**Kick-off: small six-axis arm for machine tending**

A group of machine-tool builders is tendering for a table-top, six-axis jointed robot to load and unload small lathes and mills. Their operators now do this by hand, in coolant mist and beside open guards. We would supply 2,000 arms a year. The control cabinet already exists and isn't part of this job.

What the arm must do:

- Reach 892 mm from the waist axis to the wrist centre.
- Carry 5 kg, with its centre of mass up to 100 mm ahead of the tool flange and 50 mm off its axis.
- Turn at 240°/s on the three main axes, 400°/s on the next two and 600°/s at the flange. The waist must cover at least 300°.
- Return to a taught point within ±0.05 mm.
- Enter a guard slot 140 mm wide with its forearm.
- Hold its pose when the power fails, and restart without a homing run.

Where it lives: the whole arm is to IP67. Nothing may hang outside the moving links, because it would catch on the guard.

What it must fit:

- Bench plates of 270 by 220 mm, tapped M10 at 205 by 160 mm. Connectors may overhang at the rear.
- Grippers to ISO 9409-1-31.5-4-M5. The arm must supply two double-acting grippers with switched air from a 5 bar line, and with 24 V and six sensor signals.
- The cabinet's supply: 200 V, 1.2 kW.

Mass is at most 35 kg, so that a workshop hoist can place it.

The works cost should stay under 6,500 dollars without the cabinet. The tender is decided on price once the acceptance test is passed.

We have our own milling, turning, grinding, sheet-metal, welding and assembly shops. Outside, we can call on sand, die and investment foundries, forges, extruders, plastics and rubber moulders, gear cutters, heat treaters, platers and the usual drive and bearing suppliers.

---

**What a metre of lever asks of each joint**

The wrist centre lies 892 mm from the waist. I split this into a shoulder 75 mm forward, an upper arm of 400 mm, and a forearm of 410 mm whose roll axis lies 75 mm above the elbow: 75 + 400 + √(410² + 75²) = 891.8 mm.

The load sits 180 mm beyond the wrist centre and 50 mm aside, a lever of 187 mm. Its 49 N gives 9.2 N m at the wrist. At full stretch it acts 1.0 m from the shoulder, for 49 N m. I estimate the moving links at 8.5, 3.3, 3.8 and 1.6 kg, at 0.2, 0.42, 0.66 and 0.85 m, which adds 68 N m.

| Axis | Static need, N m | Rated / peak, N m |
|---|---|---|
| J1 waist | none on a level bench | 102 / 178 |
| J2 shoulder | 117 | 135 / 217 |
| J3 elbow | about 47 | 61 / 113 |
| J4 forearm roll | about 10 | 13 / 39 |
| J5 wrist bend | about 10 | 15 / 29 |
| J6 flange | 2.5 | 7 / 18 |

The shoulder is the tight one. At full stretch its peak torque leaves about 100 N m for acceleration.

**Gears without play**

A planetary gearbox with 3 arcminutes of play at the waist would let the wrist wander 0.00087 × 892 = 0.78 mm. That rules it out for ±0.05 mm. All six joints get strain wave gears with a built-in crossed roller bearing, from size 25 at waist and shoulder to size 14 at the flange.

Motor torque, belt, gear and efficiency give the rated figures. At the shoulder: 1.6 N m × 121 × 0.7 = 135 N m. Three motor sizes serve six axes: 500 W twice, 200 W once and 100 W three times. Each has a brake and an absolute encoder, and four cells in the base keep the counts.

**Where six motors can sit**

- **J1:** A motor under the waist gear would block the way for the cables. It stands upright in the base, 70 mm off the axis, and drives a hollow gear by belt.
- **J2:** The motor lies crosswise in the arm's hub, straight on the gear. A flat type, 76 mm from flange to back, leaves 23 mm before the opposite pivot, and a 16 mm cable bundle passes there.
- **J3:** The same layout fails at the elbow. Gear and 200 W motor are 33 + 84 = 117 mm long, and there are 119 mm between the gear's face and the far prong. No pivot bearing would fit. The motor goes below the fork, with a belt.
- **J4:** The motor stays in the elbow, where it weighs less on the arm than in the forearm. A belt turns a hollow gear.
- **J5:** Gear and motor on the axis need 15 + 74 = 89 mm in a fork 83 mm wide. With 18 mm more for an adapter and the pivot, the forearm would grow from 117 to 141 mm, too wide for the guard slot. The motor lies across the forearm instead, with a belt.
- **J6:** The motor sits in the wrist, straight on its gear. Driving it from the forearm through bevel gears would add play and tie the two wrist axes together.

**Joints held on both sides**

A one-sided arm is easier to assemble, but leaves each gear's bearing to take the whole tilting moment. Shoulder, elbow and wrist bend are forks instead: the gear on the left, and on the right a ball bearing on a hollow steel stub. The stub slides in the bearing, so the fork isn't strained.

The shoulder's output plate is held to the turret by six M6 screws on a 48 mm circle. At 9 kN each and a friction of 0.15 they hold 54 kN × 0.15 × 0.024 m = 194 N m, less than the 217 N m peak. Two 8 mm pins make up the rest. If they carried it all, each would press 4.5 kN on 8 × 8 mm of the turret's wall, or 71 MPa against 185 at yield.

**One harness through the middle**

With nothing allowed outside, cables and air must cross the axes at their centres, where they twist instead of bending. Twelve leads and one air tube rise through a 23 mm sleeve in the waist gear. They cross the shoulder through a lined stub. Those that go further cross the elbow in the same way, and all but the two of J4 reach the forearm through a 14 mm sleeve. The flange motor's leads and an earth wire go on through the wrist stub. Clips hold the bundle on both sides of each axis that it crosses.

Two double solenoid valves sit under the top of the forearm, so one 4 mm tube is enough. Four M5 outlets and a 12-pole socket serve the grippers.

**Keeping coolant out and letting air out**

Every moving joint has lip seals, and every cover a 1 mm NBR gasket squeezed to 0.8 mm. The wrist bend gear lies in the open between prong and wrist, so it is ordered with a double lip seal in its outer ring. The valves exhaust into the arm, and a one-way vent in the base relieves it at 5 kPa.

**Castings for 2,000 arms a year**

The links are hollow, with rooms for motors and bored seats for gears. Milling them from solid would turn most of each block into chips, which the cost aim can't bear, and the closed upper arm would have to be split. Pressure die casting can't use the sand cores that form these rooms. Gravity die casting in A356 can, and the castings take a T6 treatment. The process asks for walls of about 5 mm, 1° of draft, a parting plane down the middle and about 2 mm of stock on machined faces. There are seven such castings. The forearm is two of them, pinned and screwed together 89 mm ahead of its roll joint.

Covers and caps are shallow and need no sand core, so they are pressure die cast in A380: 2.5 mm walls, 3° of draft and cored screw holes. Stubs and input shafts are turned and ground steel. Bearing holders and pulleys are turned aluminium. The motor plates of the four belt drives are laser-cut, and slide to tension the belts.

Motors, gears, belts, bearings, seals, valves and connectors are bought.

**Building it and getting back in**

The waist gear goes under the turret, and the turret onto the base. The waist drive follows from below. The shoulder drive goes into the arm before the arm enters the turret, and its stub goes in last. The elbow enters its fork. The wrist enters the forearm without its flange drive, so that its leads can be threaded through first. The forearm joins the elbow, then come the roll drive, the harness and the covers.

The motors of J2, J3 and J6 are shut into their links, so they are plugged beforehand, and their short leads end in sockets under the right covers. The cells sit behind a side cover of the base, on leads long enough to change them with the power on.

**Check against the brief**

- **Reach:** met, 891.8 mm, which rounds to 892.
- **Payload:** static torque is enough by estimate on every axis, but only just at the shoulder. If the links come out a tenth heavier, it needs 124 of its 135 N m, and those rest on an assumed efficiency of 0.7. Weight and efficiency must be measured before release; if the torque falls short, J2 needs a stronger motor. Stiffness and cycle time are to be tested.
- **Speed:** met in gearing, at 270, 450 and 720°/s against 240, 400 and 600. The motors then run at 5,200 to 6,400 rpm of the 6,500 allowed. Their rated torque is given at 3,000 rpm, so the torque left at speed must be read from the maker's curves, and full speed under full load is to be tested.
- **Waist travel:** met, 340° against 300°.
- **Repeatability:** to be tested.
- **Guard slot:** met, 117 mm across the forearm covers against 140.
- **Bench:** met. The foot is about 238 by 190 mm, with bolts at 205 by 160. The side cover reaches 103 mm from the middle, inside the plate's 110.
- **Mass:** 29 kg is the budget, and the pieces may add up to about 32 kg. Both are under 35. To be weighed.
- **IP67:** to be tested.
- **Nothing outside:** met for the arm's own leads, but missed once a gripper is fitted. Its hoses and cable start at the forearm and pass the wrist outside. Before release the wrist must be redrawn with a hollow flange gear and the motor beside it, so that they run inside to the flange, and its size and the load on J2 to J5 worked out again. The model doesn't have this change yet: its flange motor still sits straight on the gear.
- **Power failure and restart:** brakes and cells are provided. Holding torque and cell life are to be tested.
- **Supply:** the motors are rated for 1,500 W together, against 1.2 kW. They don't all work at full power at once, but the draw of the worst cycle must be worked out, then tested. If it is above 1.2 kW, the controller must hold back the acceleration.
- **Tool:** flange met, with four M5 on 31.5 mm; signals met, with six and 24 V in the 12 poles; outlets met, with four for two double-acting grippers. Air flow is to be tested.
- **Cost:** not costed. Parts and shop hours must be added up against the 6,500 dollars before release. Cast links, die-cast covers and three motor sizes serve it.

Weak spots: the belts of J1 and J4 run round the harness, so changing one means unplugging the leads and drawing them back. J4 and J6 have no hard stops. An overrun of J4 would twist the harness, so it needs a stop, and so does J6 once hoses run through it. With the elbow folded the wrist could meet the base, so the controller must open the elbow first. Whether the existing cabinet can enforce that is still to be asked of the buyer. Some heavy places in the castings are hard to feed. The foundry must settle their risers before the dies are cut, and the first ones should be sectioned or X-rayed.

design.py (build123d, millimetres) builds the pieces and their assembly, and ends with product, the parts list, where each made piece names the folder of its shop programs. Its other words: bodies: what moves as one, the first standing still; joins: how the copies of a body hold; joints: a tree, each at 0 in the pose drawn; couples: gears, screws, belts and cables; cables: drawn only; order: each copy with the way it comes from, and how far; show: about six seconds of the product at work; stands: false if it is held, hung or bolted down; mounted: what a wall, door or bench holds; yearly: how many are made in a year; spec: the ratings, loads, sizes and flows of such a product; drives: what moves each axis; tools: tool points with their payload; tolerances: datums, sizes and fits that matter, by piece. Part 1 of 4:

FILE: design.py
"""Six-axis table-top robot with a long arm: 892 mm reach, 5 kg payload."""

import math
from collections import defaultdict, namedtuple
from contextlib import contextmanager
from functools import cache, partial

from build123d import *


# ---- Axes. Each link is drawn in its own frame: arm upright, forearm level and pointing to -x.
SHOULDER_X, SHOULDER_Z = -75, 330
UPPER_ARM, ELBOW_RISE, FOREARM, FLANGE = 400, 75, 410, 80
POSE_J2, POSE_J3, POSE_J5 = 35, -57, -98
RANGE_J1, RANGE_J4, RANGE_J5, RANGE_J6 = 170, 190, 120, 360
RANGE_J2, RANGE_J3 = (-140, 90), (-72, 190)

# An outline is a list of circles (x, z, r) with a band laid round them; r is negative in a hollow.

# ---- Castings and covers. The links come from the foundry solution treated and aged (T6): 185 MPa at yield.
DRAFT, COVER_DRAFT = 1, 3  # degrees, on all walls along the pull
WALL, COVER_WALL = 5, 2.5
GASKET_SHEET, GASKET = 1, 0.8  # as cut, and squeezed by a fifth
STOCK, SKIM = 2, 1.5  # machining stock on outer and on cored faces
LEAD_IN = 0.5
PITCH = {2: 0.4, 3: 0.5, 4: 0.7, 5: 0.8, 6: 1, 8: 1.25}
CLEAR = {2: 2.4, 3: 3.4, 4: 4.5, 5: 5.5, 6: 6.6, 8: 9, 10: 11}
HEAD = {2: 3.8, 3: 5.5, 4: 7, 5: 8.5, 6: 10, 8: 13}  # ISO 4762
SLIDE, FLOAT = 0.04, 0.02  # play of a spigot in its bore, and of a sliding bearing
P7 = {65: 0.036, 47: 0.03, 37: 0.03}  # the mean grip on a pressed bearing, which lasts until its light-alloy seat is 55 K warmer
TICK, TICK_LONG, TICK_DEEP = 1.5, 6, 0.7  # the zero marks, a pair across each joint

# ---- Bought drives
Gear = namedtuple("Gear", "outer inner long ring cup out_pcd out_m out_n in_pcd in_m in_n pilot")
GEAR_25 = Gear(110, 85, 37, 14, 60, 102, 4, 12, 77, 4, 12, 64)
GEAR_25_SHORT = GEAR_25._replace(long=34, ring=11)
GEAR_20 = Gear(90, 70, 33, 13, 48, 84, 3, 12, 62, 4, 8, 52)
GEAR_17 = Gear(80, 60, 32, 12, 42, 74, 3, 8, 54, 3, 8, 46)
GEAR_17_FLAT = Gear(80, 59, 15, 0.5, 39, 72, 3, 8, 50, 3, 8, 43)
GEAR_14 = Gear(70, 52, 23.5, 7, 36, 64, 3, 8, 46, 3, 6, 39)
GEAR_RECESS, SPIGOT = 1.5, 1.2
# The J5 gear lies in the open, so it carries its own lip seal: in a seat of its outer ring, on a ground land of its circular spline
J5_SEAL, J5_SEAL_SUNK = (58, 64, 4), 0.3
J5_SEAL_AT = GEAR_17_FLAT.ring + J5_SEAL_SUNK
J5_SEAL_FLOOR = J5_SEAL_AT + J5_SEAL[2]
# A shaft's end beyond its shoulder: parallel key DIN 6885 A, end washer and countersunk screw
End = namedtuple("End", "d shoulder long hub key key_long in_shaft in_hub m screw washer washer_t")
END_14, END_8 = End(14, 17, 11, 12, 5, 10, 3, 2.3, 5, 12, 20, 3), End(8, 10, 6, 6.5, 2, 6, 1.2, 1, 3, 8, 12, 1.5)
# The 500 W motor is a flat type, with a flat inductive encoder. All three give 21 to 27 kN m for a cubic metre of rotor.
Motor = namedtuple("Motor", "square corner flange body brake encoder rotor brake_d encoder_d end shoulder_at pilot pcd m")
MOTOR_500 = Motor(80, 26, 6, 50, 16, 10, 48, 60, 32, END_14, 11, 50, 84, 4)
MOTOR_200 = Motor(60, 8.5, 6, 44, 20, 20, 34, 48, 44, END_14, 11, 50, 70, 4)
MOTOR_100 = Motor(40, 6, 6, 42, 13, 19, 22, 30, 30, END_8, 10, 30, 46, 3)
Bearing = namedtuple("Bearing", "code bore outer wide")
B6810, B6808, B6807 = Bearing(6810, 50, 65, 7), Bearing(6808, 40, 52, 7), Bearing(6807, 35, 47, 7)
B6806, B6805, B6903 = Bearing(6806, 30, 42, 7), Bearing(6805, 25, 37, 7), Bearing(6903, 17, 30, 7)
B6800, B684 = Bearing(6800, 10, 19, 5), Bearing(684, 4, 9, 4)
# The spring behind a floating bearing: fitted and free height, strip, waves to a turn, turns, and N/mm. Its long travel takes up the joint's end play.
Wave = namedtuple("Wave", "gap free thick count turns rate")
WAVES = {B6808: Wave(1.5, 2.7, 0.4, 4, 1, 30), B6805: Wave(1.5, 2.4, 0.4, 3, 1, 30), B6800: Wave(1, 1.8, 0.15, 3, 1, 11), B684: Wave(0.8, 1.6, 0.13, 2.5, 2, 6.6)}
# Snap rings of flat spring wire, types SB for bores and SW for shafts, with the diameters of their grooves
Snap = namedtuple("Snap", "d thick wide groove")
BORE_RINGS = {ring.d: ring for ring in (Snap(65, 1.5, 2.3, 66.2), Snap(52, 1.5, 2.3, 53.2), Snap(47, 1.5, 2.3, 48.2), Snap(42, 1.5, 2.3, 43.2),
                                        Snap(37, 1.2, 2.3, 38), Snap(30, 1.2, 2.1, 30.8), Snap(19, 1, 1.75, 19.6))}
SHAFT_RINGS = {ring.d: ring for ring in (Snap(40, 1.5, 2.3, 39), Snap(30, 1.5, 2.3, 29.2), Snap(17, 1.2, 1.75, 16.4), Snap(10, 0.8, 1.3, 9.5))}
SNAP_PLAY = 0.05  # on each side of a ring in its groove
Groove = namedtuple("Groove", "pitch line root deep flare edge cutter")  # HTD, ISO 13050
HTD_5M, HTD_3M = Groove(5, 0.57, 1.6, 2.2, 6, 0.48, 2.5), Groove(3, 0.38, 0.95, 1.25, 8, 0.28, 1.5)
Pulley = namedtuple("Pulley", "groove teeth wide rim")
PULLEY_J1, PULLEY_22, PULLEY_26 = (Pulley(HTD_5M, teeth, 12, 1) for teeth in (32, 22, 26))
PULLEY_J4, PULLEY_28 = (Pulley(HTD_3M, teeth, 8, 0.8) for teeth in (42, 28))

# ---- The harness. A clip is as large as the leads that it holds.
Clip = namedtuple("Clip", "wide high")
CLIP_16, CLIP_12, CLIP_11, CLIP_7, CLIP_FLAT = Clip(16, 16), Clip(12, 12), Clip(11, 11), Clip(7, 7), Clip(9, 3.5)
GUIDE = Clip(20, 20)  # a smooth eye, in which the harness can twist and slide
CLIP_T, CLIP_FOOT = 1, 5.5

# ---- Base
FOOT_FRONT, FOOT_REAR, FOOT_HALF, FOOT_T = -95, 140, 95, 16
FOOT_BOLTS = [(x, y) for x in (-80, 125) for y in (-80, 80)]
FOOT_SEAT, EYE_SEAT, SEAT_D = 15, 139, 22
FOOT_DOWELS = [(-80, -58), (105, 80)]
COLUMN_R, COLUMN_FOOT_R, COLUMN_TOP, COVE_R, COVE_TOP = 88, 89.5, 157, 23, 30
EYE_X, EYE_Y, RELIEF_X, RELIEF_LONG, RELIEF_HIGH = 92, 56, 23, 160, 6
STAY_X, STAY_SEAT_D, PAD_BLANK = 105, 12, (100, -38)
BOX_REAR, BOX_HALF, BOX_TOP = 133, 68, 140
BOX = [(10, 15, 5), (BOX_REAR - 0.5, 15, 4), (BOX_REAR - 0.5, 128, 4), (113, 138, -3), (107, BOX_TOP - 1.8, 3), (10, BOX_TOP - 3.8, 5)]
PAD_X, PAD_Z, PAD_W, PAD_H, PAD_Y = 10, 59, 116, 83, -91
PAD_SCREWS = [(x, z) for x in (-50, 50) for z in (-35, 35)]
REAR_Z, REAR_W, REAR_H, REAR_T = 74, 126, 108, 3
REAR_SCREWS = [(y, z) for y in (-57, 0, 57) for z in (-48, 0, 48) if y or z]
DECK_TOP, DECK_UNDER, CUP_R = 134, 124, 60
DECK_RIB, DECK_RING_R = 14, 53  # a rib from the right wall and a ring round the seat of the J1 gear, through which it is fed as it freezes
BOTTOM_RECESS, BOTTOM_T, BOTTOM_LEDGE = 6.5, 3, 18
BOTTOM_OUTLINE = [(0, 0, 85), (123, -58, 11), (123, 58, 11)]
BOTTOM_SCREWS = [(-79, 0)] + [(x, side * y) for x, y in ((-68.5, 39.5), (-39.5, 68.5), (0, 79), (42, 73), (85, 66), (127, 62), (129, 21)) for side in (-1, 1)]
J1_MOTOR, J1_PLATE_Z = (68, 15), 97
BASE_CLAMP, CLAMP_POST, BASE_EARTH = (72, -31.5), 12, (96, -45, 90)
J1_POSTS = [(50, -31), (92, -31), (114, -5), (114, 37)]
J1_SEAL = (GEAR_25.outer, 125, 7)
STOP_R, STOP_PIN, STOP_LONG, STOP_SUNK, STOP_SLEEVE = 72.5, 12, 40, 28, 16

# ---- Turret
SKIRT_Z, TURRET_SEAT, TURRET_FLOOR, WEB_TOP = 158, DECK_TOP + GEAR_25.long, 177, 240
CHEEK_IN, CHEEK_OUT, CHEEK_EDGE, CHEEK_LEAN, LEAN_FROM, LEAN_TO = 81.5, 118, 7, 32, 282, 145
BRACKET_Y, BRACKET_Z = 96, 391
SKIRT = [(COLUMN_R, SKIRT_Z + 5), (81, 198), (78, 226), (66, WEB_TOP - 1), (0, WEB_TOP - 1)]
CHEEK_GAP = [(-150, 205, 8), (-109, 205, 8), (-53, WEB_TOP - 14, -15), (80, WEB_TOP + 9, 8), (20, 400, 8), (-150, 400, 8)]
CHEEK = [(SHOULDER_X, SHOULDER_Z, 62), (-54, 191, 12), (-29, 172, 11), (29, 172, 11), (55, 199, 13), (57, 233, 13)]
CAP_D, CAP_T, CAP_SEAT, CAP_PCD, CAP_TURN, CAP_OPENING = 88, 4, 116, 78, 13, 70
J2_FACE, CHEEK_LAND, LAND_R, LAND_LOW = 79, 80, 66, 37
CHEEK_SEAT, CHEEK_WALL = 88, 4.5
J2_OUT_PCD, J2_PLATE_D, J2_PLATE_T, J2_ADAPTER_T, J2_DOWEL, J2_DOWEL_DEEP = 48, 96, 8, 5, 8, 5
J2_PLUGS, TURRET_EARTH = [(0, -9), (0, 9)], (14.5, -25)
STOP_GROOVE, STOP_LUG, CHUCK_RING = 19, 7, 6
BUFFER_D, BUFFER_H, BUFFERS = 20, 10, [(-140.5, 68), (95, 135)]  # the angle of J2, and the place along the arm

# ---- Upper arm
HUB_R, HUB_BLEND, TRUNK_HALF, FORK_IN, FORK_OUT, CROTCH = 61.5, 8, 63, 60, 78, 272
ARM = [(-46.4, 0, 15), (46.4, 0, 15), (21.4, 190, 40), (0, UPPER_ARM, 53.5), (-21.4, 190, 40)]
ARM_COVER = [(-50, 199, 9), (-11, 185, 10), (50, 181, 9), (0, UPPER_ARM, 52)]
LEFT_COVER_H, RIGHT_COVER_H, ARM_COVER_CROWN, ARM_COVER_FALL, ARM_COVER_SEAT = 32, 28, 200, 1, 11
ARM_SCREWS = [(-52, 200), (-10, 182), (52, 181), (49.5, 298), (46.5, 405), (0, 446.5), (-46.5, 405), (-49.5, 298)]
STRIP_Z, STRIP_Y, STRIP_X = 97, 66, (-28, 32)
SCOOP, OVERRUN = [(69, 100), (76, 180), (76, 240)], 1.3  # radius and place along the forearm; degrees from the end of J3's range to its stop
FORK_GAP = [(-70, CROTCH + 8, 8), (-22, CROTCH - 60, -60), (70, CROTCH - 12, 8), (64, 462, 8), (-64, 462, 8)]
FORK_STEP = [(-90, -30, 6), (90, -30, 6), (90, 163, 6), (-11, 185, -10), (-92, 194, 6)]
TRUNK_BEVEL = [(86, -100, 5), (86, -34, 5), (68, -34, 5), (51.2, -40, -10), (31, 14 - TRUNK_HALF, -14)]
POCKET_Y, J3_FACE, J3_MOTOR_Z = 68, 59, 222.5
J3_PLATE_SCREWS = [(x, z) for x in (-38, 38) for z in (-15, 15)]
J3_WINDOW = [(-22.5, -24, 9), (22.5, -24, 9), (26, 0, 9), (22.5, 24, 9), (-22.5, 24, 9)]  # about the motor, with room for its slide and its plugs
ARM_POCKET = [(-35.5, 201.5, 12), (35.5, 201.5, 12), (0, UPPER_ARM, 41.5)]
ARM_CLIPS, ARM_EARTH, ARM_SOCKETS = {CLIP_16: 270, CLIP_12: 338}, (-22, 316), {"J2": (-34, 263), "J3": (34, 263)}
J2_MOTOR_BORE, GUIDE_Y, GUIDE_Z = 94, 61, 40
HUB_RIB, HUB_RIB_Z = 28, 16  # two ribs along the hub, through which the flange of the J2 gear is fed as it freezes

# ---- Elbow housing
ELBOW_FRONT, ELBOW_HALF, ELBOW_HUB = -88, 55, 58
ELBOW = [(-82, 117.5, 8), (-82, 32.5, 8), (-63.5, 10.5, -14), (0, 0, 50), (63, 41, 10), (60, 90, 10), (0, 117.5, 8)]
ELBOW_BEVEL_R, ELBOW_BEVEL = 61, 35  # the corners of the front fall back from a circle about J4, at this angle
ELBOW_SLOPE, ELBOW_RIDGE, ELBOW_COVER_L, ELBOW_COVER_HALF = 35, (-50, 125), 148, 54.3
ELBOW_SCREWS = [(u, side * y) for u, y in ((14, 48), (95, 49), (138, 47)) for side in (-1, 1)]
J3_STOP, J3_STOP_Y, J3_STOP_M = (-52, 38), 57, 8
ELBOW_ROOF = [(-20, -20, 6), (164, -22, 6), (125, 17, 9), (26, 6.5, 10)]
J4_FACE, J4_WALL, J4_MOTOR, J4_SEAL = -69, 10, (5, 38.5), (80, 90, 5)
SHELF_X, SHELF_IN, ELBOW_OPENING, ELBOW_EARTH, ELBOW_CLIP_Y, ELBOW_POST = -35, 32, 43, (36, 99), 19, 30
J4_PLATE_SCREWS = [(y, z) for y in (-36, 36) for z in (66, 84)]
J3_FLOOR = 9  # behind the J3 gear; it keeps the gear's tapped holes blind, and its grease off the J4 drive

# ---- Forearm
ROLL_X, JOINT_X, FORE_HALF_Z, EXTENSION_HALF = -89, -178, 48.5, 56
FORE_SIDE, PRONG_IN, FORE_COVER_H, FORE_COVER_SEAT = 47, 41.5, 10.5, 6
FORE_TAPER = [(-285, -550.7, 600), (-FOREARM, 0, 41.8), (-285, 550.7, 600)]
FORE_SCREWS = [(-444.5, 0)] + [(x, side * z) for x, z in ((-428, 29), (-391, 35.5), (-351, 40), (-289, 43), (-184, 43)) for side in (-1, 1)]
FORE_PLUGS = [(-411, -30), (-411, 30)]
SIDE_PAD = [(x, z, 4) for x, z in ((-133, -34), (-119, -34), (-119, 34), (-133, 34))]
PRONG_GAP = [(-460, -56, 8), (-334, -57, 7), (-331, 0, -29), (-334, 57, 7), (-460, 56, 8)]
TOOL_SOCKET_X, MANIFOLD_X, MANIFOLD_Z = -287, -230, 47
MANIFOLD_SCREWS = [(x, y) for x in (-35, 35) for y in (-21, 21)]
JOINT_SCREWS = [(y, z) for y in (-36, 36) for z in (-36, 36)]
JOINT_DOWELS, JOINT_BORE = [(0, -41), (0, 41)], 44
J5_FACE, J5_MOTOR_X, J5_PLATE_Y, J5_PLATE_PITCH, J5_WALL = 40.5, -314, -37, 54, 3
J5_WINDOW = (23.5, 21.5, 6.5)  # half its length, half its height and its corners
J4_GREASE_X, J4_GREASE_R = -106, 24.5
FORE_CLIP_X, PRONG_CLIP_X, FORE_EARTH, FORE_SOCKETS = -203, -353, (-216, -29), [(-265, -28), (-265, -13)]

# ---- Wrist
WRIST_R, WRIST_FACE, NOSE_R, COLLAR, J6_FACE = 40.5, 39.5, 38, 51, 69
NECK_R, COLLAR_WIDE, NOSE_BLEND, WRIST_DIMPLE_Y = 35.5, 10, 3, -6.5
J6_HOUSING_D, J6_HOUSING_FRONT, J6_BANDS = 73, -2, (4, 12)
J6_ADAPTER_T, WRIST_EARTH = 3.5, (26, 15, -15)
J6_WINDOW, J6_WINDOW_END = (21, 21.5, 6.5), 2  # half its width, half its height and its corners
WRIST_CLIP, WRIST_CLIP_TILT = (23.5, 11.5, 20), 20  # tilted, so that a driver reaches its screw through the nose

SUB = Mode.SUBTRACT
X, Y, Z = Vector(1, 0, 0), Vector(0, 1, 0), Vector(0, 0, 1)


# ======================================================================== Shapes that many pieces share

def tangents(circles):
    """Where a band leaves each circle (x, y, r) for the next; counter-clockwise, r negative in a hollow."""
    spans = []
    for (x0, y0, r0), (x1, y1, r1) in zip(circles, circles[1:] + circles[:1]):
        a = math.atan2(y1 - y0, x1 - x0) - math.acos((r0 - r1) / math.hypot(x1 - x0, y1 - y0))
        spans.append((Vector(x0 + r0 * math.cos(a), y0 + r0 * math.sin(a)), Vector(x1 + r1 * math.cos(a), y1 + r1 * math.sin(a))))
    return spans


def outline(circles, inset=0.0):
    """The face inside a band laid round the circles."""
    spans = tangents([(x, y, r - inset) for x, y, r in circles])
    edges = []
    for (a, b), (c, _) in zip(spans, spans[1:] + spans[:1]):
        edges += [Edge.make_line(a, b), Edge.make_tangent_arc(b, b - a, c)]
    return Face(Wire(edges))


def corners(x0, x1, y0, y1, r):
    return [(x0 + r, y0 + r, r), (x1 - r, y0 + r, r), (x1 - r, y1 - r, r), (x0 + r, y1 - r, r)]


def window(half_wide, half_high, r):
    return corners(-half_wide, half_wide, -half_high, half_high, r)


def facing(at, way):
    """The plane at a point whose normal is way."""
    return Plane(at, x_dir=Y if abs(way.X) > 0.1 else X, z_dir=way)


def pad(circles, y0, y1, inset=0.0, draft=DRAFT):
    """A side outline (x, z) drawn from y0 to y1, narrowing by the draft."""
    if y1 > y0:
        return pad(circles, -y0, -y1, inset, draft).mirror(Plane.XZ)
    with BuildPart() as part:
        extrude(Plane.XZ.offset(-y0) * outline(circles, inset), y0 - y1, taper=draft)
    return part.part


def slab(circles, half, inset=0.0, edge=0.0, draft=DRAFT):
    """A side outline drawn to both sides of the parting plane y = 0, its rims rounded."""
    with BuildPart() as part:
        add(pad(circles, 0, -half, inset, draft))
        if edge:
            fillet(part.faces().sort_by(Axis.Y)[0].edges(), edge)
        mirror(about=Plane.XZ)
    return part.part


def turned(profile, at=(0, 0, 0), way=Z):
    """A profile (radius, height) revolved about way."""
    plane = Plane(at, z_dir=way)
    wire = Wire.make_polygon([plane.from_local_coords((r, 0, h)) for r, h in profile])
    return Solid.revolve(Face(wire), 360, Axis(at, way))


def core(profile, at=(0, 0, 0), way=Z, r=2.5):
    """The same with its outside corners rounded, so that they leave fillets in the casting."""
    plane, points = Plane(at, z_dir=way), [Vector(p) for p in profile]
    runs = []
    for before, corner, after in zip(points[-1:] + points, points, points[1:] + points[:1]):
        a, b = before - corner, after - corner
        rounded = corner.X > 0 and a.cross(b).Z < 0 and a.get_angle(b) < 160
        cut = min(r / math.tan(math.radians(a.get_angle(b)) / 2), 0.45 * a.length, 0.45 * b.length) * rounded
        runs.append([plane.from_local_coords((p.X, 0, p.Y)) for p in (corner + a.normalized() * cut, corner, corner + b.normalized() * cut)])
    edges = []
    for (a, corner, b), (c, _, _) in zip(runs, runs[1:] + runs[:1]):
        edges += [Edge.make_tangent_arc(a, corner - a, b)] if a != b else []
        edges.append(Edge.make_line(b, c))
    return Solid.revolve(Face(Wire(edges)), 360, Axis(at, way))


def rod(d, start, end, at=(0, 0, 0), way=Z, end_d=None):
    return turned([(0, start), (d / 2, start), ((end_d or d) / 2, end), (0, end)], at, way)


def tube(bore, outer, z0, z1):
    return [(bore / 2, z0), (outer / 2, z0), (outer / 2, z1), (bore / 2, z1)]


def snap_groove(ring, z):
    """The profile of the groove for a ring that lies on z; it runs out into the air beside the seat."""
    air = ring.d + math.copysign(0.5, ring.d - ring.groove)
    return tube(*sorted((air, ring.groove)), z - SNAP_PLAY, z + ring.thick + SNAP_PLAY)


def block(x0, x1, y0, y1, z0, z1):
    return Solid.make_box(abs(x1 - x0), abs(y1 - y0), abs(z1 - z0), Plane((min(x0, x1), min(y0, y1), min(z0, z1))))


def prism(face, plane, height):
    return Solid.extrude(plane * face, plane.z_dir * height)


def circle_of(pcd, count, start=None):
    """Evenly spaced points (x, y), the first half a step off the x axis."""
    first = 180 / count if start is None else start
    return [(pcd / 2 * math.cos(a := math.radians(first + 360 * k / count)), pcd / 2 * math.sin(a)) for k in range(count)]


def spots(points, at, way):
    plane = facing(at, way)
    return [plane.from_local_coords(p) for p in points]


def on_side(points, y):
    return [Vector(x, y, z) for x, z in points]


def hat_holes(gear):
    """The screws of a gear's outer ring; those of the wrist's gear are turned half a step."""
    return circle_of(gear.out_pcd, gear.out_n, 0 if gear == GEAR_14 else None)


def hat_bore(gear):
    return gear.inner + 1


def clip_reach(clip):
    """From the screw to the middle of the loop."""
    return clip.wide / 2 + CLIP_FOOT


def clip_rise(clip):
    return clip.high / 2 + CLIP_T


# ---- Machined features. Each cuts the piece being built, and is noted for the piece's program.
FEATURES = defaultdict(list)


class Machining:
    """The cuts of one piece; way points out of the metal, toward the spindle. jig: drilled through bushes, "first" before the milling."""

    def __init__(self, piece):
        self.noted = FEATURES[piece]
        self.noted.clear()

    def cut(self, tools, kind, title, way, **sizes):
        self.noted.append(dict(kind=kind, title=title, way=way, **sizes))
        add(tools, mode=SUB)

    def face(self, title, at, way, wide, high, stock=5):
        plane = facing(at, way)
        self.cut(prism(Face.make_rect(wide, high), plane, stock), "face", title, way, at=Vector(at), wide=wide, high=high, stock=stock)

    def pocket(self, title, at, way, circles, above):
        """A floor at the point given, and walls along the outline."""
        self.cut(prism(outline(circles), facing(at, way), above), "pocket", title, way, at=Vector(at), circles=circles, above=above)

    def bore(self, title, at, way, d, deep, cored=0, fit=False):
        """From the point given inward; a fit has a lead-in, and is H7 unless it is named."""
        mouth = [(d / 2, -LEAD_IN), (d / 2 + LEAD_IN, 0)] if fit else [(d / 2, 0)]
        tool = turned([(0, -deep), (d / 2, -deep), *mouth, (0, 0)], at, way)
        self.cut(tool, "bore", title, way, at=Vector(at), d=d, deep=deep, cored=cored, fit=fit)

    def pressed_seat(self, title, at, way, bearing, deep, cored):
        """The bearing lies on its floor, under a snap ring."""
        ring, top = BORE_RINGS[bearing.outer], at + way * (bearing.wide - deep)
        self.bore(title, at, way, bearing.outer - P7[bearing.outer], deep, cored, "P7")
        self.cut(turned(snap_groove(ring, 0), top, way), "recess", f"ring groove of the {title}", way, at=top - way * SNAP_PLAY, d=ring.groove, wide=ring.thick + 2 * SNAP_PLAY, through=ring.d)

    def ring_groove(self, ring, z):
        """On the lathe, for a snap ring that lies on z."""
        self.cut(turned(snap_groove(ring, z)), "groove", "ring groove", Z, d=ring.groove, z=z - SNAP_PLAY, wide=round(ring.thick + 2 * SNAP_PLAY, 2), hole=ring.d * (ring.groove > ring.d))

    def spigot(self, title, at, way, d, high, wide):
        """From the shoulder at the point given outward, with a lead-in."""
        r = d / 2
        tool = turned([(r, 0), (r + wide, 0), (r + wide, high + 1), (r - LEAD_IN, high + 1), (r - LEAD_IN, high), (r, high - LEAD_IN)], at, way)
        self.cut(tool, "spigot", title, way, at=Vector(at), d=d, high=high, wide=wide)

    def back_face(self, title, at, way, d, wide, through):
        """A seat on the far side of a wall, reached through its bore."""
        self.cut(rod(d, -wide, 0, at, way), "back", title, way, at=Vector(at), d=d, wide=wide, through=through)

    def flank(self, title, at, way, normal, r, low=None):
        """A pad between the prongs of a fork, skimmed with the side of a long cutter that reaches low past its middle."""
        low = low or r
        tool = prism(Face.make_rect(r + low, 2 * r), Plane(at + way * (r - low) / 2, x_dir=way, z_dir=normal), 2)
        self.cut(tool, "flank", title, way, at=Vector(at), normal=normal, r=r, low=low)

    def slot(self, title, start, end, way, d, deep):
        """One cutter wide, between two points; at a single point on a rim it leaves a half-round groove."""
        start, end = Vector(start), Vector(end)
        plane = facing(start - way * deep, way)
        far = plane.to_local_coords(end)
        tool = prism(outline([(0, 0, d / 2), (far.X, far.Y, d / 2)]), plane, deep + 1) if start != end else rod(d, -deep, 1, start, way)
        self.cut(tool, "slot", title, way, at=start, end=end, d=d, deep=deep)

    def rim_mark(self, joint, at, way):
        self.slot(f"zero mark of {joint}", at, at, way, TICK, TICK_LONG)

    def face_mark(self, joint, start, end, way):
        self.slot(f"zero mark of {joint}", start, end, way, TICK, TICK_DEEP)

    def drill(self, title, points, way, d, deep, end="point", jig=False, last=False):
        """end: "point" of the drill, "flat" for a counterbore, "ream" for a dowel. last: in a set-up of its own, after the others."""
        bottom = {"flat": [(0, -deep)], "point": [(0, -deep - 0.3 * d)], "ream": [(0, -deep - 0.6 - 0.3 * (d - 0.2)), (d / 2 - 0.1, -deep - 0.6), (d / 2 - 0.1, -deep)]}
        profile = [*bottom[end], (d / 2, -deep), (d / 2, 0), (0, 0)]
        self.cut([turned(profile, p, way) for p in points], "drill", title, way, points=[Vector(p) for p in points], d=d, deep=deep, end=end, jig=jig, last=last)

    def countersink(self, title, points, way, d):
        self.cut([turned([(0, -d / 2), (d / 2, 0), (0, 0)], p, way) for p in points], "sink", title, way, points=[Vector(p) for p in points], d=d)

    def tap(self, title, points, way, m, deep, pitch=None, jig=False, spare=2):
        """spare: the pitches that are drilled beyond the thread."""
        pitch = pitch or PITCH[m]
        core, drilled = round((m - pitch) * 20) / 20, deep + spare * pitch
        profile = [(0, -drilled - 0.3 * core), (core / 2, -drilled), (core / 2, -deep), (m / 2, -deep), (m / 2, 0), (0, 0)]
        self.cut([turned(profile, p, way) for p in points], "tap", title, way, points=[Vector(p) for p in points], m=m, pitch=pitch, core=core, deep=deep, drilled=drilled, jig=jig)


# ======================================================================== Base
# The links are gravity die castings, parted at y = 0. A body is the outside with its machining stock, a room is a sand core with its prints.

J2_AXIS = Vector(SHOULDER_X, 0, SHOULDER_Z)
J3_AXIS = Vector(0, 0, UPPER_ARM)
J4_AXIS = Vector(0, 0, ELBOW_RISE)
J5_AXIS = Vector(-FOREARM, 0, 0)


@cache
def base_body():
    with BuildPart() as body:
        add(slab(corners(FOOT_FRONT - 1.7, FOOT_REAR + 1.7, -3.7, FOOT_T + 1.7, 3), FOOT_HALF, edge=1))
        with BuildSketch(Plane.XZ):
            with BuildLine():
                Polyline((COLUMN_FOOT_R, COVE_TOP), (COLUMN_R, COLUMN_TOP + SKIM), (CUP_R - 5, COLUMN_TOP + 4.5), (0, COLUMN_TOP + 4.5), (0, 10), (FOOT_HALF - 1, 10), (FOOT_HALF - 1, FOOT_T + 0.5))
                RadiusArc((FOOT_HALF - 1, FOOT_T + 0.5), (COLUMN_FOOT_R, COVE_TOP), COVE_R)
            make_face()
        revolve(axis=Axis.Z)
        add(slab(BOX, BOX_HALF, edge=1.5))
        add(pad(corners(PAD_X - PAD_W / 2 - 1, PAD_X + PAD_W / 2 + 1, 12, PAD_Z + PAD_H / 2 + 1, 7), -60, PAD_Y - STOCK))
    return body.part


@cache
def base_rooms():
    """Motor room with its three openings, and the cup round the J1 gear."""
    wall, roof = COLUMN_R - WALL, COLUMN_TOP - 7
    with BuildPart() as room:
        add(core([(0, BOTTOM_LEDGE), (wall - 1, BOTTOM_LEDGE), (wall + 1.5, BOTTOM_LEDGE + 4), (wall + 0.2, roof), (CUP_R + 6, roof), (CUP_R + 6, DECK_UNDER + 5), (CUP_R + 2, DECK_UNDER + 2), (DECK_RING_R + 3, DECK_UNDER + 2), (DECK_RING_R, DECK_UNDER - SKIM), (0, DECK_UNDER - SKIM)]))
        add(slab([(26, BOTTOM_LEDGE + 5, 6), (BOX_REAR - 15, BOTTOM_LEDGE + 5, 6), (BOX_REAR - 15, 121, 6), (98, 128, 6), (26, 128, 6)], BOX_HALF - WALL, edge=3) - rod(2 * COLUMN_R - 1, DECK_UNDER - 3, 150))
        add([rod(18, EYE_SEAT - 24, BOX_TOP, (EYE_X, side * EYE_Y, 0), end_d=22) for side in (-1, 1)], mode=SUB)
        add([rod(12, EYE_SEAT - 17, BOX_TOP, (x, y, 0), end_d=15) for x, y in (PAD_BLANK, (STAY_X, -EYE_Y), (STAY_X, EYE_Y))], mode=SUB)
        add([block(120.5, BOX_REAR, side * 51.5, side * 70, 10, 135) for side in (-1, 1)], mode=SUB)
        add([block(BOX_REAR - 11, BOX_REAR, -6, 6, REAR_Z + side * 42, REAR_Z + side * 62) for side in (-1, 1)], mode=SUB)
        add(block(BASE_EARTH[0] - 10, BASE_EARTH[0], BASE_EARTH[1] + 5, -BOX_HALF, BASE_EARTH[2] - 6, BASE_EARTH[2] + 6), mode=SUB)
        add(prism(outline([(-STOP_R, 0, 11), (-COLUMN_R, 0, 15)]), Plane.XY.offset(COLUMN_TOP - STOP_SUNK - 8), STOP_SUNK + 8), mode=SUB)
        add(prism(outline([(0, DECK_RING_R, DECK_RIB / 2), (0, COLUMN_R, DECK_RIB / 2 + 2)]), Plane.XY.offset(DECK_UNDER - SKIM), COLUMN_TOP - DECK_UNDER), mode=SUB)
        add(turned([(0, -22), (66, -20), (74, -4), (74, BOTTOM_LEDGE + 0.5), (0, BOTTOM_LEDGE + 0.5)]))
        add(slab(corners(20, 121.8, -16, 24, 2.5), 57, edge=2))
        add(slab(corners(110, BOX_REAR + 22, REAR_Z - 42, REAR_Z + 42, 6), 50, edge=4))
        add([rod(13, J1_PLATE_Z - SKIM, 140, (x, y, 0), end_d=17) for x, y in J1_POSTS], mode=SUB)
        add(pad(corners(PAD_X - 43, PAD_X + 43, PAD_Z - 33, PAD_Z + 33, 8), -55, PAD_Y - 16))
        add(rod(GEAR_25.pilot - 5, DECK_UNDER - 3, DECK_TOP + 3))
        add(core([(0, DECK_TOP + SKIM), (CUP_R, DECK_TOP + SKIM), (CUP_R + 0.5, COLUMN_TOP + 16), (0, COLUMN_TOP + 22)]))
    return [room.part]


@cache
def make_base():
    with BuildPart() as base:
        add(base_body())
        add(base_rooms(), mode=SUB)
        m = Machining("Base")
        m.drill("M10 bolts", [(x, y, FOOT_T + 3) for x, y in FOOT_BOLTS], Z, CLEAR[10], FOOT_T + 8, jig="first")
        m.face("top", (0, 0, COLUMN_TOP), Z, 182, 182)
        m.bore("seal seat", (0, 0, COLUMN_TOP), Z, J1_SEAL[1], J1_SEAL[2] + 0.5, 2 * CUP_R, True)
        m.bore("gear seat", (0, 0, DECK_TOP + 3), Z, GEAR_25.inner + 3, 3, 56)
        m.bore("holder bore", (0, 0, DECK_TOP), Z, GEAR_25.pilot, 13, 58, True)
        m.back_face("holder seat", (0, 0, DECK_UNDER), Z, GEAR_25.inner + 3, 4, GEAR_25.pilot)
        m.drill("gear screws", spots(circle_of(GEAR_25.in_pcd, GEAR_25.in_n), (0, 0, DECK_TOP), Z), Z, CLEAR[4], 12)
        m.drill("seat of the J1 stop", [(-STOP_R, 0, COLUMN_TOP)], Z, STOP_PIN, STOP_SUNK, "ream")
        m.rim_mark("J1", (0, -COLUMN_R, COLUMN_TOP), Z)
        # Two DIN 580 M8 eye bolts, shank 13 and collar 20, lift the robot
        m.drill("seats of the lifting eyes", [(EYE_X, side * EYE_Y, EYE_SEAT + 2) for side in (-1, 1)], Z, SEAT_D, 2, "flat")
        m.tap("lifting eyes", [(EYE_X, side * EYE_Y, EYE_SEAT) for side in (-1, 1)], Z, 8, 16, jig=True)
        # Behind each eye a thread for a transport stay, and beside the left one a spare thread under a blanking screw
        m.drill("seats of the stays", [(x, y, EYE_SEAT + 2) for x, y in ((STAY_X, -EYE_Y), (STAY_X, EYE_Y), PAD_BLANK)], Z, STAY_SEAT_D, 2, "flat")
        m.tap("transport stays", [(STAY_X, side * EYE_Y, EYE_SEAT) for side in (-1, 1)], Z, 5, 8, jig=True)
        m.tap("blanking screw", [(*PAD_BLANK, EYE_SEAT)], Z, 6, 9.5, jig=True)
        m.face("mounting face", ((FOOT_FRONT + FOOT_REAR) / 2, 0, 0), -Z, 244, 196)
        m.drill("locating holes", [(x, y, 0) for x, y in FOOT_DOWELS], -Z, 8, 10, "ream")  # for two ISO 2338 pins in the table
        m.pocket("recess for the bottom plate", (0, 0, BOTTOM_RECESS), -Z, [(x, y, r + 0.5) for x, y, r in BOTTOM_OUTLINE], BOTTOM_RECESS)
        for side in (-1, 1):
            m.pocket("relief between the feet", (RELIEF_X, side * (FOOT_HALF + 7), RELIEF_HIGH), -Z, corners(-RELIEF_LONG / 2, RELIEF_LONG / 2, -12, 12, 11), RELIEF_HIGH)
        m.tap("bottom plate", [(x, y, BOTTOM_RECESS) for x, y in BOTTOM_SCREWS], -Z, 4, 7.5)
        m.drill("motor posts", [(x, y, J1_PLATE_Z - 3) for x, y in J1_POSTS], -Z, 14, 3, "flat")
        m.tap("motor posts", [(x, y, J1_PLATE_Z) for x, y in J1_POSTS], -Z, 5, 11, jig=True)
        m.face("cover face", (PAD_X, PAD_Y, PAD_Z + 3), -Y, PAD_W + 8, PAD_H + 7)
        m.tap("battery cover", on_side([(PAD_X + x, PAD_Z + z) for x, z in PAD_SCREWS], PAD_Y), -Y, 4, 8)
        m.face("connector face", (BOX_REAR, 0, 79), X, 142, 121)
        m.tap("connector plate", spots(REAR_SCREWS, (BOX_REAR, 0, REAR_Z), X), X, 4, 7.5)
        m.tap("earth", [BASE_EARTH], X, 4, 6, jig=True)
        m.drill("bolt seats", [(x, y, FOOT_SEAT + 2) for x, y in FOOT_BOLTS], Z, SEAT_D, 2, "flat", last=True)
    return base.part


# ======================================================================== Turret

def cheek_lean(inset=0.0):
    """What lies outside the left cheek, which leans in toward the skirt."""
    with BuildPart() as outside:
        with BuildSketch(Plane.YZ.offset(-200)):
            with BuildLine():
                y = inset - CHEEK_OUT
                Polyline((y + CHEEK_LEAN, LEAN_TO), (-150, LEAN_TO), (-150, 420), (y, 420), (y, LEAN_FROM))
                TangentArc((y, LEAN_FROM), (y + CHEEK_LEAN, LEAN_TO), tangent=(0, -1))
            make_face()
        extrude(amount=400)
    return outside.part


def cheek_chin(inset=0.0):
    """The bevel from the foot of the cheek down to the skirt."""
    return prism(Face(Wire.make_polygon([(inset - 110, 197), (-130, 150), (inset - 80, 150)])), Plane.YZ.offset(-100), 200)


@cache
def turret_body():
    with BuildPart() as body:
        add(pad(CHEEK, 0, -CHEEK_OUT - 2))
        add(cheek_lean(), mode=SUB)
        outer = [f for f in body.faces() if f.normal_at().Y < -0.5]
        rim = [e for f in outer for e in f.edges() if sum(e.is_same(g) for other in outer for g in other.edges()) == 1]
        fillet(rim, CHEEK_EDGE)
        add(cheek_chin(), mode=SUB)
        mirror(about=Plane.XZ)
        add(turned([(0, SKIRT_Z - 3.5), (COLUMN_R + 0.5, SKIRT_Z - SKIM), *SKIRT]))
        add(rod(2 * STOP_R - STOP_GROOVE, SKIRT_Z - CHUCK_RING, SKIRT_Z))  # the first set-up grips this ring, the second mills it off
    return body.part


def buffer_seat(angle, along):
    """On the saddle, square to the face of the arm that meets the buffer; z points to the arm."""
    side = math.copysign(1, angle)
    return Pos(J2_AXIS) * Rot(0, angle, 0) * Pos(side * (HUB_R + BUFFER_H), 0, along) * Rot(0, -90 * side, 0)

@cache
def turret_rooms():
    """The gap between the cheeks, and the cable room with the groove in which the J1 stop runs."""
    seats, inner, outer = [buffer_seat(*buffer) for buffer in BUFFERS], STOP_R - STOP_GROOVE / 2, STOP_R + STOP_GROOVE / 2
    with BuildPart() as gap:
        add(slab(CHEEK_GAP, CHEEK_IN, edge=4))
        add([rod(2 * LAND_R, CHEEK_LAND - SKIM, CHEEK_IN + 1, J2_AXIS, Y * side) & block(-150, 0, -90, 90, SHOULDER_Z - LAND_LOW + 0.5, 400) for side in (-1, 1)], mode=SUB)
        add(seats[0] * rod(BUFFER_D + 4, 0, 20, end_d=BUFFER_D + 8))
        add(seats[1] * rod(BUFFER_D + 6, -10, 0, end_d=BUFFER_D + 2), mode=SUB)
    with BuildPart() as room:
        add(pad(CHEEK, 0, -CHEEK_OUT, CHEEK_WALL))
        add([cheek_lean(CHEEK_WALL), cheek_chin(WALL)], mode=SUB)
        add(rod(CAP_D + 6, CAP_SEAT - 6, CHEEK_OUT, J2_AXIS, -Y), mode=SUB)
        add([rod(8.6, -10, -5, p, -Y, 9.4) for p in spots(circle_of(CAP_PCD, 4, CAP_TURN), J2_AXIS - Y * CAP_SEAT, -Y)], mode=SUB)
        mirror(about=Plane.XZ)
        add(core([(0, 163), (80, 163), (75, 198), (72, 224), (0, 224)]))
        add(slab(CHEEK_GAP, CHEEK_IN + CHEEK_WALL, -WALL), mode=SUB)
        add([at * turned([(0, -14), (6, -14), (BUFFER_D / 2 + 6, -4), (BUFFER_D / 2 + 7, 8), (0, 8)]) for at in seats], mode=SUB)
        add(rod(76, -CHEEK_SEAT - SKIM, CHEEK_SEAT + SKIM, J2_AXIS, Y), mode=SUB)
        floor, boss = TURRET_FLOOR, TURRET_SEAT + far_stack("J1") + 3.5
        add(turned([(0, 150), (130, 150), (130, floor), (60, floor), (56, floor + 6), (46, floor + 6), (42, floor), (33, floor), (28, boss), (0, boss)]), mode=SUB)
        add([rod(14, BRACKET_Z - 11.5, BRACKET_Z + 9, (SHOULDER_X, side * BRACKET_Y, 0)) for side in (-1, 1)], mode=SUB)
        add([rod(CAP_OPENING - 3, CAP_SEAT - 8, CHEEK_OUT + 16, J2_AXIS, Y * side, CAP_OPENING - 5) for side in (-1, 1)])
        low, ring, seat = SKIRT_Z - SKIM - 0.5, SKIRT_Z - CHUCK_RING, TURRET_SEAT - SKIM
        add(core([(0, SKIRT_Z - 28), (outer - 4, SKIRT_Z - 23), (outer, low - 3), (outer, TURRET_SEAT), (inner, TURRET_SEAT), (inner, ring), (53, ring), (53, seat), (17, seat), (17, boss + 3), (0, boss + 3)], r=1.5))
        add(block(inner - 1, outer + 1, -STOP_LUG / 2, STOP_LUG / 2, low, TURRET_SEAT + 1), mode=SUB)
    return [gap.part, room.part]


@cache
def make_turret():
    with BuildPart() as turret:
        add(turret_body())
        add(turret_rooms(), mode=SUB)
        m = Machining("Turret")
        for side in (-1, 1):
            m.flank("land beside the hub", J2_AXIS + Y * side * CHEEK_LAND, Z, -Y * side, LAND_R + 1, LAND_LOW)
        m.tap("transport brackets", [(SHOULDER_X, side * BRACKET_Y, BRACKET_Z) for side in (-1, 1)], Z, 6, 6.5)
        m.face_mark("J2", (SHOULDER_X, 1 - CHEEK_LAND, BRACKET_Z - 0.4), (SHOULDER_X, -CHEEK_LAND - TICK_LONG, BRACKET_Z - 0.4), Z)
        m.face("skirt", (0, 0, SKIRT_Z), -Z, 182, 182, CHUCK_RING + 0.5)
        m.bore("gear seat", (0, 0, SKIRT_Z), -Z, GEAR_25.outer, TURRET_SEAT - SKIRT_Z, 32, True)
        far_seats(m, "J1", Z * TURRET_SEAT, -Z, 32)
        m.tap("gear screws", spots(hat_holes(GEAR_25), (0, 0, TURRET_SEAT), -Z), -Z, 4, 8.5)
        m.rim_mark("J1", (0, -COLUMN_R - 0.2, SKIRT_Z), -Z)
        for side in (-1, 1):
            way = Y * side
            m.bore("cap seat", J2_AXIS + way * (CHEEK_OUT + 1), way, CAP_D + 1.5, CHEEK_OUT + 1 - CAP_SEAT, 62)
            m.bore("opening and screw seat", J2_AXIS + way * CAP_SEAT, way, CAP_OPENING, CAP_SEAT - CHEEK_SEAT)
            m.tap("cap", spots(circle_of(CAP_PCD, 4, -side * CAP_TURN), J2_AXIS + way * CAP_SEAT, way), way, 4, 6)
        m.drill("output screws", spots(circle_of(J2_OUT_PCD, 6), J2_AXIS - Y * CHEEK_SEAT, -Y), -Y, CLEAR[6], 12)
        m.drill("ways to the grease plugs", spots(J2_PLUGS, J2_AXIS - Y * CHEEK_SEAT, -Y), -Y, 7, 12)
        m.drill("dowels", spots(circle_of(J2_OUT_PCD, 2, 0), J2_AXIS - Y * CHEEK_SEAT, -Y), -Y, J2_DOWEL, 12, "ream")
        m.tap("earth", spots([TURRET_EARTH], J2_AXIS - Y * CHEEK_SEAT, -Y), -Y, 4, 5)
        m.bore("stub bore", J2_AXIS + Y * CHEEK_SEAT, Y, B6810.bore, 11, fit=True)
        m.tap("stub", spots(circle_of(STUB_J2.pcd, STUB_J2.count), J2_AXIS + Y * CHEEK_SEAT, Y), Y, 4, 11)
        for at in (buffer_seat(*buffer) for buffer in BUFFERS):
            m.tap("J2 buffer", [at.position], Plane(at).z_dir, 6, 8, jig=True)
    return turret.part


# ======================================================================== Upper arm

J2_SEAT = -CHEEK_LAND + J2_PLATE_T + GEAR_25_SHORT.long + J2_ADAPTER_T
Stub = namedtuple("Stub", "bearing liner bore flange flange_t long pcd count m")
STUB_J2, STUB_J3, STUB_J5 = Stub(B6810, 40, 44, 69, 4, 22, 60, 6, 4), Stub(B6807, 25, 28, 54, 4, 23, 45, 6, 4), Stub(B6805, 18, 20, 41, 3, 20, 33, 4, 3)
STUB_SEAL, STUB_PLAY = 4, 0.01  # ground to g5
GUIDE_SEAT = Vector(clip_reach(GUIDE), GUIDE_Y, GUIDE_Z)


def stub_stack(stub):
    """From the stub's end over bearing and snap ring to the back of the lip seal."""
    return stub.bearing.wide + BORE_RINGS[stub.bearing.outer].thick + 0.3 + STUB_SEAL


def trunk_side(inset=0.0):
    """What lies to the left of the trunk, which has bevelled corners."""
    return prism(outline(TRUNK_BEVEL + [(-x, y, r) for x, y, r in TRUNK_BEVEL[::-1]], -inset), Plane.XY.offset(-40), 260) & pad(FORK_STEP, -90, -20, -inset)


def scoop(inset=0.0):
    """Room in the front of the crotch for the corners of the forearm, when it is folded to its stop and rolls."""
    profile = [(0, SCOOP[0][1]), *[(r + inset, along) for r, along in SCOOP], (0, SCOOP[-1][1])]
    return Pos(J3_AXIS) * Rot(0, RANGE_J3[0] - OVERRUN, 0) * turned(profile, J4_AXIS, -X)


@cache
def upper_arm_body():
    with BuildPart() as body:
        add(pad(ARM, 0, -FORK_OUT - STOCK))
        add(trunk_side(), mode=SUB)
        add(rod(2 * HUB_R, 0, J2_FACE + STOCK, way=-Y, end_d=2 * HUB_R - 2.83))
        fillet([e for e in body.edges() if abs(Vector((p := e @ 0.5).X, p.Z).length - HUB_R) < 1.5 and -TRUNK_HALF - 1 < p.Y < -1 and p.Z > 0], HUB_BLEND)
        add(pad([(x, STRIP_Z, 7.5) for x in STRIP_X], -52, -STRIP_Y, draft=5))
        add(pad(ARM_POCKET, -FORK_OUT - 4, -POCKET_Y - SKIM, SKIM, 3), mode=SUB)
        mirror(about=Plane.XZ)
    return body.part


@cache
def upper_arm_rooms():
    """The gap of the fork, and the inside from the hub to the motor windows."""
    stop_r, stop_angle = math.hypot(*J3_STOP), math.degrees(math.atan2(J3_STOP[1], -J3_STOP[0]))
    with BuildSketch() as notch:
        SlotArc(Edge.make_circle(stop_r, start_angle=180 - stop_angle - RANGE_J3[1], end_angle=180 - stop_angle - RANGE_J3[0]), HEAD[J3_STOP_M] + 3)
    with BuildPart() as gap:
        add(slab(FORK_GAP, FORK_IN, edge=4))
        add(rod(GEAR_20.inner + 2, J3_FACE - SKIM, FORK_IN + 1, J3_AXIS, -Y), mode=SUB)
        add([rod(d - 4, J3_FACE - 3, FORK_OUT, J3_AXIS, Y * side, d - 6) for side, d in ((-1, GEAR_20.pilot), (1, B6807.bore))])
        add(prism(notch.sketch.face(), facing(J3_AXIS - Y * (FORK_IN - 5), -Y), J3_STOP_Y + J3_STOP_M + 5.7 - FORK_IN))
        add(scoop() & block(-68, 0, -50, 50, 185, CROTCH + 10))
    neck = J2_MOTOR_BORE / 2 - SKIM
    with BuildPart() as room:
        add(slab([(-40.5, 20, 20.5), (40.5, 20, 20.5), (40.5, 215, 20.5), (25, 251, 12), (-25, 251, 12), (-40.5, 215, 20.5)], POCKET_Y - 6, WALL + 0.5))
        side = trunk_side(WALL)
        add([side, side.mirror(Plane.XZ)], mode=SUB)
        add([scoop(WALL), rod(2 * HUB_R - 2, -70, J2_SEAT + 8, way=Y)], mode=SUB)
        add([rod(14, 54, 64, (x, 0, STRIP_Z), Y * side) for x in STRIP_X for side in (-1, 1)], mode=SUB)
        add(core([(0, -J2_FACE - 20), (52, -J2_FACE - 20), (53, J2_SEAT - SKIM), (neck, J2_SEAT - SKIM), (neck, J2_SEAT + 7.5), (55.7, J2_SEAT + 7.5), (54.7, 68), (52, 71), (40, 71), (37, 63.5), (29, 63.5), (28, J2_FACE + 20), (0, J2_FACE + 20)], way=Y))
        add(rod(11, 0, 13, GUIDE_SEAT, Y, 13), mode=SUB)
        add([rod(HUB_RIB, J2_SEAT + 4, J2_FACE, (side * (HUB_R - 2), 0, HUB_RIB_Z), Y) for side in (-1, 1)], mode=SUB)
        add(pad([(x, J3_MOTOR_Z + z, r) for x, z, r in J3_WINDOW], -50, -FORK_OUT - 12, SKIM))
        add(pad(corners(-31.5, 31.5, J3_MOTOR_Z - 31.2, J3_MOTOR_Z + 32.5, 6), 50, FORK_OUT + 12))
    return [gap.part, room.part]


@cache
def make_upper_arm():
    with BuildPart() as arm:
        add(upper_arm_body())
        add(upper_arm_rooms(), mode=SUB)
        m = Machining("Upper arm")
        for side in (-1, 1):
            way = Y * side
            m.face("cover face", (0, side * FORK_OUT, 313), way, 126, 292)
            m.face("hub face", way * J2_FACE, way, 126, 126)
            m.pocket("pocket floor", way * POCKET_Y, way, [(x, -side * z, r) for x, z, r in ARM_POCKET[::-side]], FORK_OUT - POCKET_Y)
            m.tap("cover", on_side(ARM_SCREWS, side * FORK_OUT), way, 4, 9.5)
            m.tap("equipment strip", on_side([(x, STRIP_Z) for x in STRIP_X], side * STRIP_Y), way, 5, 7)
        m.bore("J2 gear seat", -Y * J2_FACE, -Y, GEAR_25.outer, J2_FACE + J2_SEAT, 90, True)
        m.bore("way for the J2 motor", Y * J2_SEAT, -Y, J2_MOTOR_BORE, 10, J2_MOTOR_BORE - 2 * SKIM)
        m.tap("J2 gear", spots(hat_holes(GEAR_25), Y * J2_SEAT, -Y), -Y, 4, 9.5, jig=True)
        m.pressed_seat("J2 bearing seat", Y * J2_FACE, Y, B6810, J2_FACE - CHEEK_SEAT + STUB_J2.long, 54)
        m.tap("harness guide", [GUIDE_SEAT], -Y, 4, 7.5, jig=True)
        m.bore("J3 holder bore", J3_AXIS - Y * POCKET_Y, -Y, GEAR_20.pilot, 12, 44, True)
        m.drill("J3 gear", spots(circle_of(GEAR_20.in_pcd, GEAR_20.in_n), J3_AXIS - Y * POCKET_Y, -Y), -Y, CLEAR[4], 11)
        m.pocket("window for the J3 motor", (0, 9 - POCKET_Y, J3_MOTOR_Z), -Y, J3_WINDOW, 9)
        m.tap("J3 motor plate", on_side([(x, J3_MOTOR_Z + z) for x, z in J3_PLATE_SCREWS], -POCKET_Y), -Y, 4, 8)
        m.bore("J3 stub bore", J3_AXIS + Y * POCKET_Y, Y, B6807.bore, 10, 28, True)
        m.tap("J3 stub", spots(circle_of(STUB_J3.pcd, STUB_J3.count, 0), J3_AXIS + Y * POCKET_Y, Y), Y, 4, 10)
        m.tap("cable clips and earth", on_side([*((clip_reach(clip), z) for clip, z in ARM_CLIPS.items()), ARM_EARTH], POCKET_Y), Y, 4, 5, spare=1.5)  # blind, in the wall toward the fork
        m.tap("lead sockets", on_side(ARM_SOCKETS.values(), POCKET_Y), Y, 3, 6)
        m.flank("J3 gear pad", J3_AXIS - Y * J3_FACE, Z, Y, 37)
        m.rim_mark("J2", (0, -J2_FACE, HUB_R - 1.2), -Y)
        m.face_mark("J3", (0, 1 - FORK_IN, UPPER_ARM + 52.4), (0, -FORK_IN - TICK_LONG, UPPER_ARM + 52.4), Z)
    return arm.part


# ======================================================================== Elbow housing

ELBOW_WAY = Vector(math.sin(math.radians(ELBOW_SLOPE)), 0, math.cos(math.radians(ELBOW_SLOPE)))
ELBOW_FACE = Plane((ELBOW_RIDGE[0], 0, ELBOW_RIDGE[1]), x_dir=Y.cross(ELBOW_WAY), z_dir=ELBOW_WAY)
J3_SEAT = GEAR_20.long - J3_FACE


def on_slope(x0, x1, w0, w1, r):
    """A rectangle along and square to the sloping face, as a side outline."""
    return [(p.X, p.Z, r) for p in (ELBOW_FACE.from_local_coords((u, 0, w)) for u, w, _ in corners(x0, x1, w0, w1, r))]


@cache
def elbow_body():
    with BuildPart() as body:
        add(slab(ELBOW, ELBOW_HALF, edge=6))
        add(slab(on_slope(-60, 200, -200, STOCK + 1, 5), 60), mode=Mode.INTERSECT)
        fall = math.tan(math.radians(ELBOW_BEVEL))
        add(turned([(ELBOW_BEVEL_R - 4 / fall, -4), (ELBOW_BEVEL_R + 20, -4), (ELBOW_BEVEL_R + 20, 20 * fall)], J4_AXIS + X * ELBOW_FRONT, X), mode=SUB)
        add(turned([(0, -ELBOW_HUB - STOCK), (50.3, -ELBOW_HUB - STOCK), (51.4, 0), (50.3, ELBOW_HUB + STOCK), (0, ELBOW_HUB + STOCK)], way=Y))
        add(rod(16, 48, J3_STOP_Y + SKIM, (J3_STOP[0], 0, J3_STOP[1]), -Y, 14.5))
    return body.part


@cache
def elbow_rooms():
    with BuildPart() as room:
        add(slab(ELBOW, ELBOW_HALF - WALL, WALL, 2))
        add(block(-100, J4_FACE + J4_WALL + SKIM, -60, 60, 0, 130), mode=SUB)
        add(prism(Face.make_rect(400, 200), ELBOW_FACE.offset(-12), 100), mode=SUB)
        add(turned([(0, -70), (51, -70), (51, J3_SEAT + J3_FLOOR - 4), (47, J3_SEAT + J3_FLOOR), (0, J3_SEAT + J3_FLOOR)], way=Y), mode=SUB)
        add([rod(58, 42, 70, way=Y), rod(20, 33, 60, (J3_STOP[0], 0, J3_STOP[1]), -Y)], mode=SUB)
        add(slab(on_slope(10, 142, -15, 20, 4), ELBOW_OPENING, edge=3))
        add([pad(corners(SHELF_X - 9, SHELF_X + SKIM, 59, top, 2), side * ELBOW_HALF, side * SHELF_IN) for side, top in ((-1, 91), (1, 106))], mode=SUB)
        add(core([(0, 48), (21, 48), (21, SKIM - J4_FACE), (40, SKIM - J4_FACE), (40.5, 105), (0, 108)], J4_AXIS, -X))
        add(rod(41, 40, ELBOW_HUB + 18, way=Y, end_d=39))
    return [room.part, rod(GEAR_20.outer - 5, SKIM - J3_SEAT, ELBOW_HUB + 18, way=-Y, end_d=GEAR_20.outer - 3)]


@cache
def make_elbow_housing():
    with BuildPart() as elbow:
        add(elbow_body())
        add(elbow_rooms(), mode=SUB)
        m = Machining("Elbow housing")
        m.face("cover face", ELBOW_FACE.from_local_coords((72, 0, 0)), ELBOW_WAY, 116, 166)
        m.tap("cover", [ELBOW_FACE.from_local_coords(p) for p in ELBOW_SCREWS], ELBOW_WAY, 4, 8)
        for side in (-1, 1):
            m.face("hub face", Y * side * ELBOW_HUB, Y * side, 106, 106)
        m.bore("J3 gear seat", -Y * ELBOW_HUB, -Y, GEAR_20.outer, ELBOW_HUB + J3_SEAT, fit=True)
        m.bore("input bearing seat", Y * J3_SEAT, -Y, B6800.outer + FLOAT, B6800.wide + WAVES[B6800].gap, fit=True)
        m.tap("J3 gear", spots(hat_holes(GEAR_20), Y * J3_SEAT, -Y), -Y, 3, 6, jig=True)
        m.drill("stop seat", [(J3_STOP[0], -J3_STOP_Y - 2, J3_STOP[1])], -Y, 16, 2, "flat")
        m.tap("J3 stop", [(J3_STOP[0], -J3_STOP_Y, J3_STOP[1])], -Y, J3_STOP_M, 18)
        m.face_mark("J3", (0, -ELBOW_HALF, 54), (0, -ELBOW_HALF, 56 + TICK_LONG), -Y)
        m.face_mark("J4", (ELBOW_FRONT + 1, -ELBOW_HALF, ELBOW_RISE), (ELBOW_FRONT + 4 + TICK_LONG, -ELBOW_HALF, ELBOW_RISE), -Y)
        m.pressed_seat("J3 bearing seat", Y * ELBOW_HUB, Y, B6807, ELBOW_HUB - POCKET_Y + STUB_J3.long, 38)
        front = J4_AXIS + X * ELBOW_FRONT
        m.face("front", front, -X, 114, 106)
        m.bore("seal seat", front, -X, J4_SEAL[1], J4_SEAL[2] + 1, 78, True)
        m.bore("gear room", front + X * 6, -X, GEAR_17.outer + 4, J4_FACE - ELBOW_FRONT - 6, 40)
        m.bore("holder bore", J4_AXIS + X * J4_FACE, -X, GEAR_17.pilot, J4_WALL + 2, 40, True)
        m.back_face("holder seat", J4_AXIS + X * (J4_FACE + J4_WALL), -X, GEAR_17.inner + 4, 4, GEAR_17.pilot)
        m.drill("J4 gear", spots(circle_of(GEAR_17.in_pcd, GEAR_17.in_n), J4_AXIS + X * J4_FACE, -X), -X, CLEAR[3], J4_WALL + 1)
        for side, top in ((-1, 101), (1, 114)):
            m.pocket("shelf for the J4 motor", (SHELF_X, side * (ELBOW_OPENING - 12), 0), X, corners(-11, 11, 52, top, 10.5), SKIM + 0.5)
        m.tap("J4 motor plate and earth", spots([*J4_PLATE_SCREWS, ELBOW_EARTH], X * SHELF_X, X), X, 4, 11, jig=True)
    return elbow.part


# ======================================================================== Forearm extension and forearm

J4_SEAT = J4_FACE - GEAR_17.long
FORE = [(JOINT_X + 20, 39.3, 10), *FORE_TAPER, (JOINT_X + 20, -39.3, 10)]
JOINT_SEAT, FORE_WEB = JOINT_X + 12, -clip_rise(CLIP_11)
J5_PLATE_SEAT = corners(J5_MOTOR_X - 24.5, J5_MOTOR_X + 24.5, -33.5, 33.5, 9)


@cache
def extension_body():
    y, z = EXTENSION_HALF - 9, FORE_HALF_Z - 9
    with BuildPart() as body:
        add(prism(outline([(-y, -z, 9), (0, -z - 0.9, 9), (y, -z, 9), (y, z, 9), (0, z + 0.9, 9), (-y, z, 9)]), Plane.YZ.offset(JOINT_X - 10), 110))
        add(slab(corners(JOINT_X - 2.5, ROLL_X + 2.5, -60, 60, 5), 60), mode=Mode.INTERSECT)
        add(pad(SIDE_PAD, 52, EXTENSION_HALF + 1.2, draft=10))
    return body.part


@cache
def extension_rooms():
    with BuildPart() as room:
        y, z = EXTENSION_HALF - WALL, FORE_HALF_Z - WALL
        quarter = [(y - 3, 23, 3), (*JOINT_SCREWS[-1], -9), (23, z - 3, 3)]
        half = quarter + [(-u, v, r) for u, v, r in quarter[::-1]]
        extrude(Plane.YZ.offset(JOINT_X + 10) * outline(half + [(-u, -v, r) for u, v, r in half]), J4_SEAT - JOINT_X - 22, dir=X)
        fillet([e for f in room.faces().filter_by(Axis.X) for e in f.edges()], 2.5)
        add(rod(46, J4_SEAT - far_stack("J4") - 3.5, J4_SEAT, way=X, end_d=54), mode=SUB)
        add(core([(0, JOINT_X - 22), (32, JOINT_X - 19), (32, JOINT_X + 12), (12, JOINT_X + 14), (12, J4_SEAT + SKIM), (38, J4_SEAT + SKIM), (38, ROLL_X + 16), (0, ROLL_X + 19)], way=X))
    return [room.part]
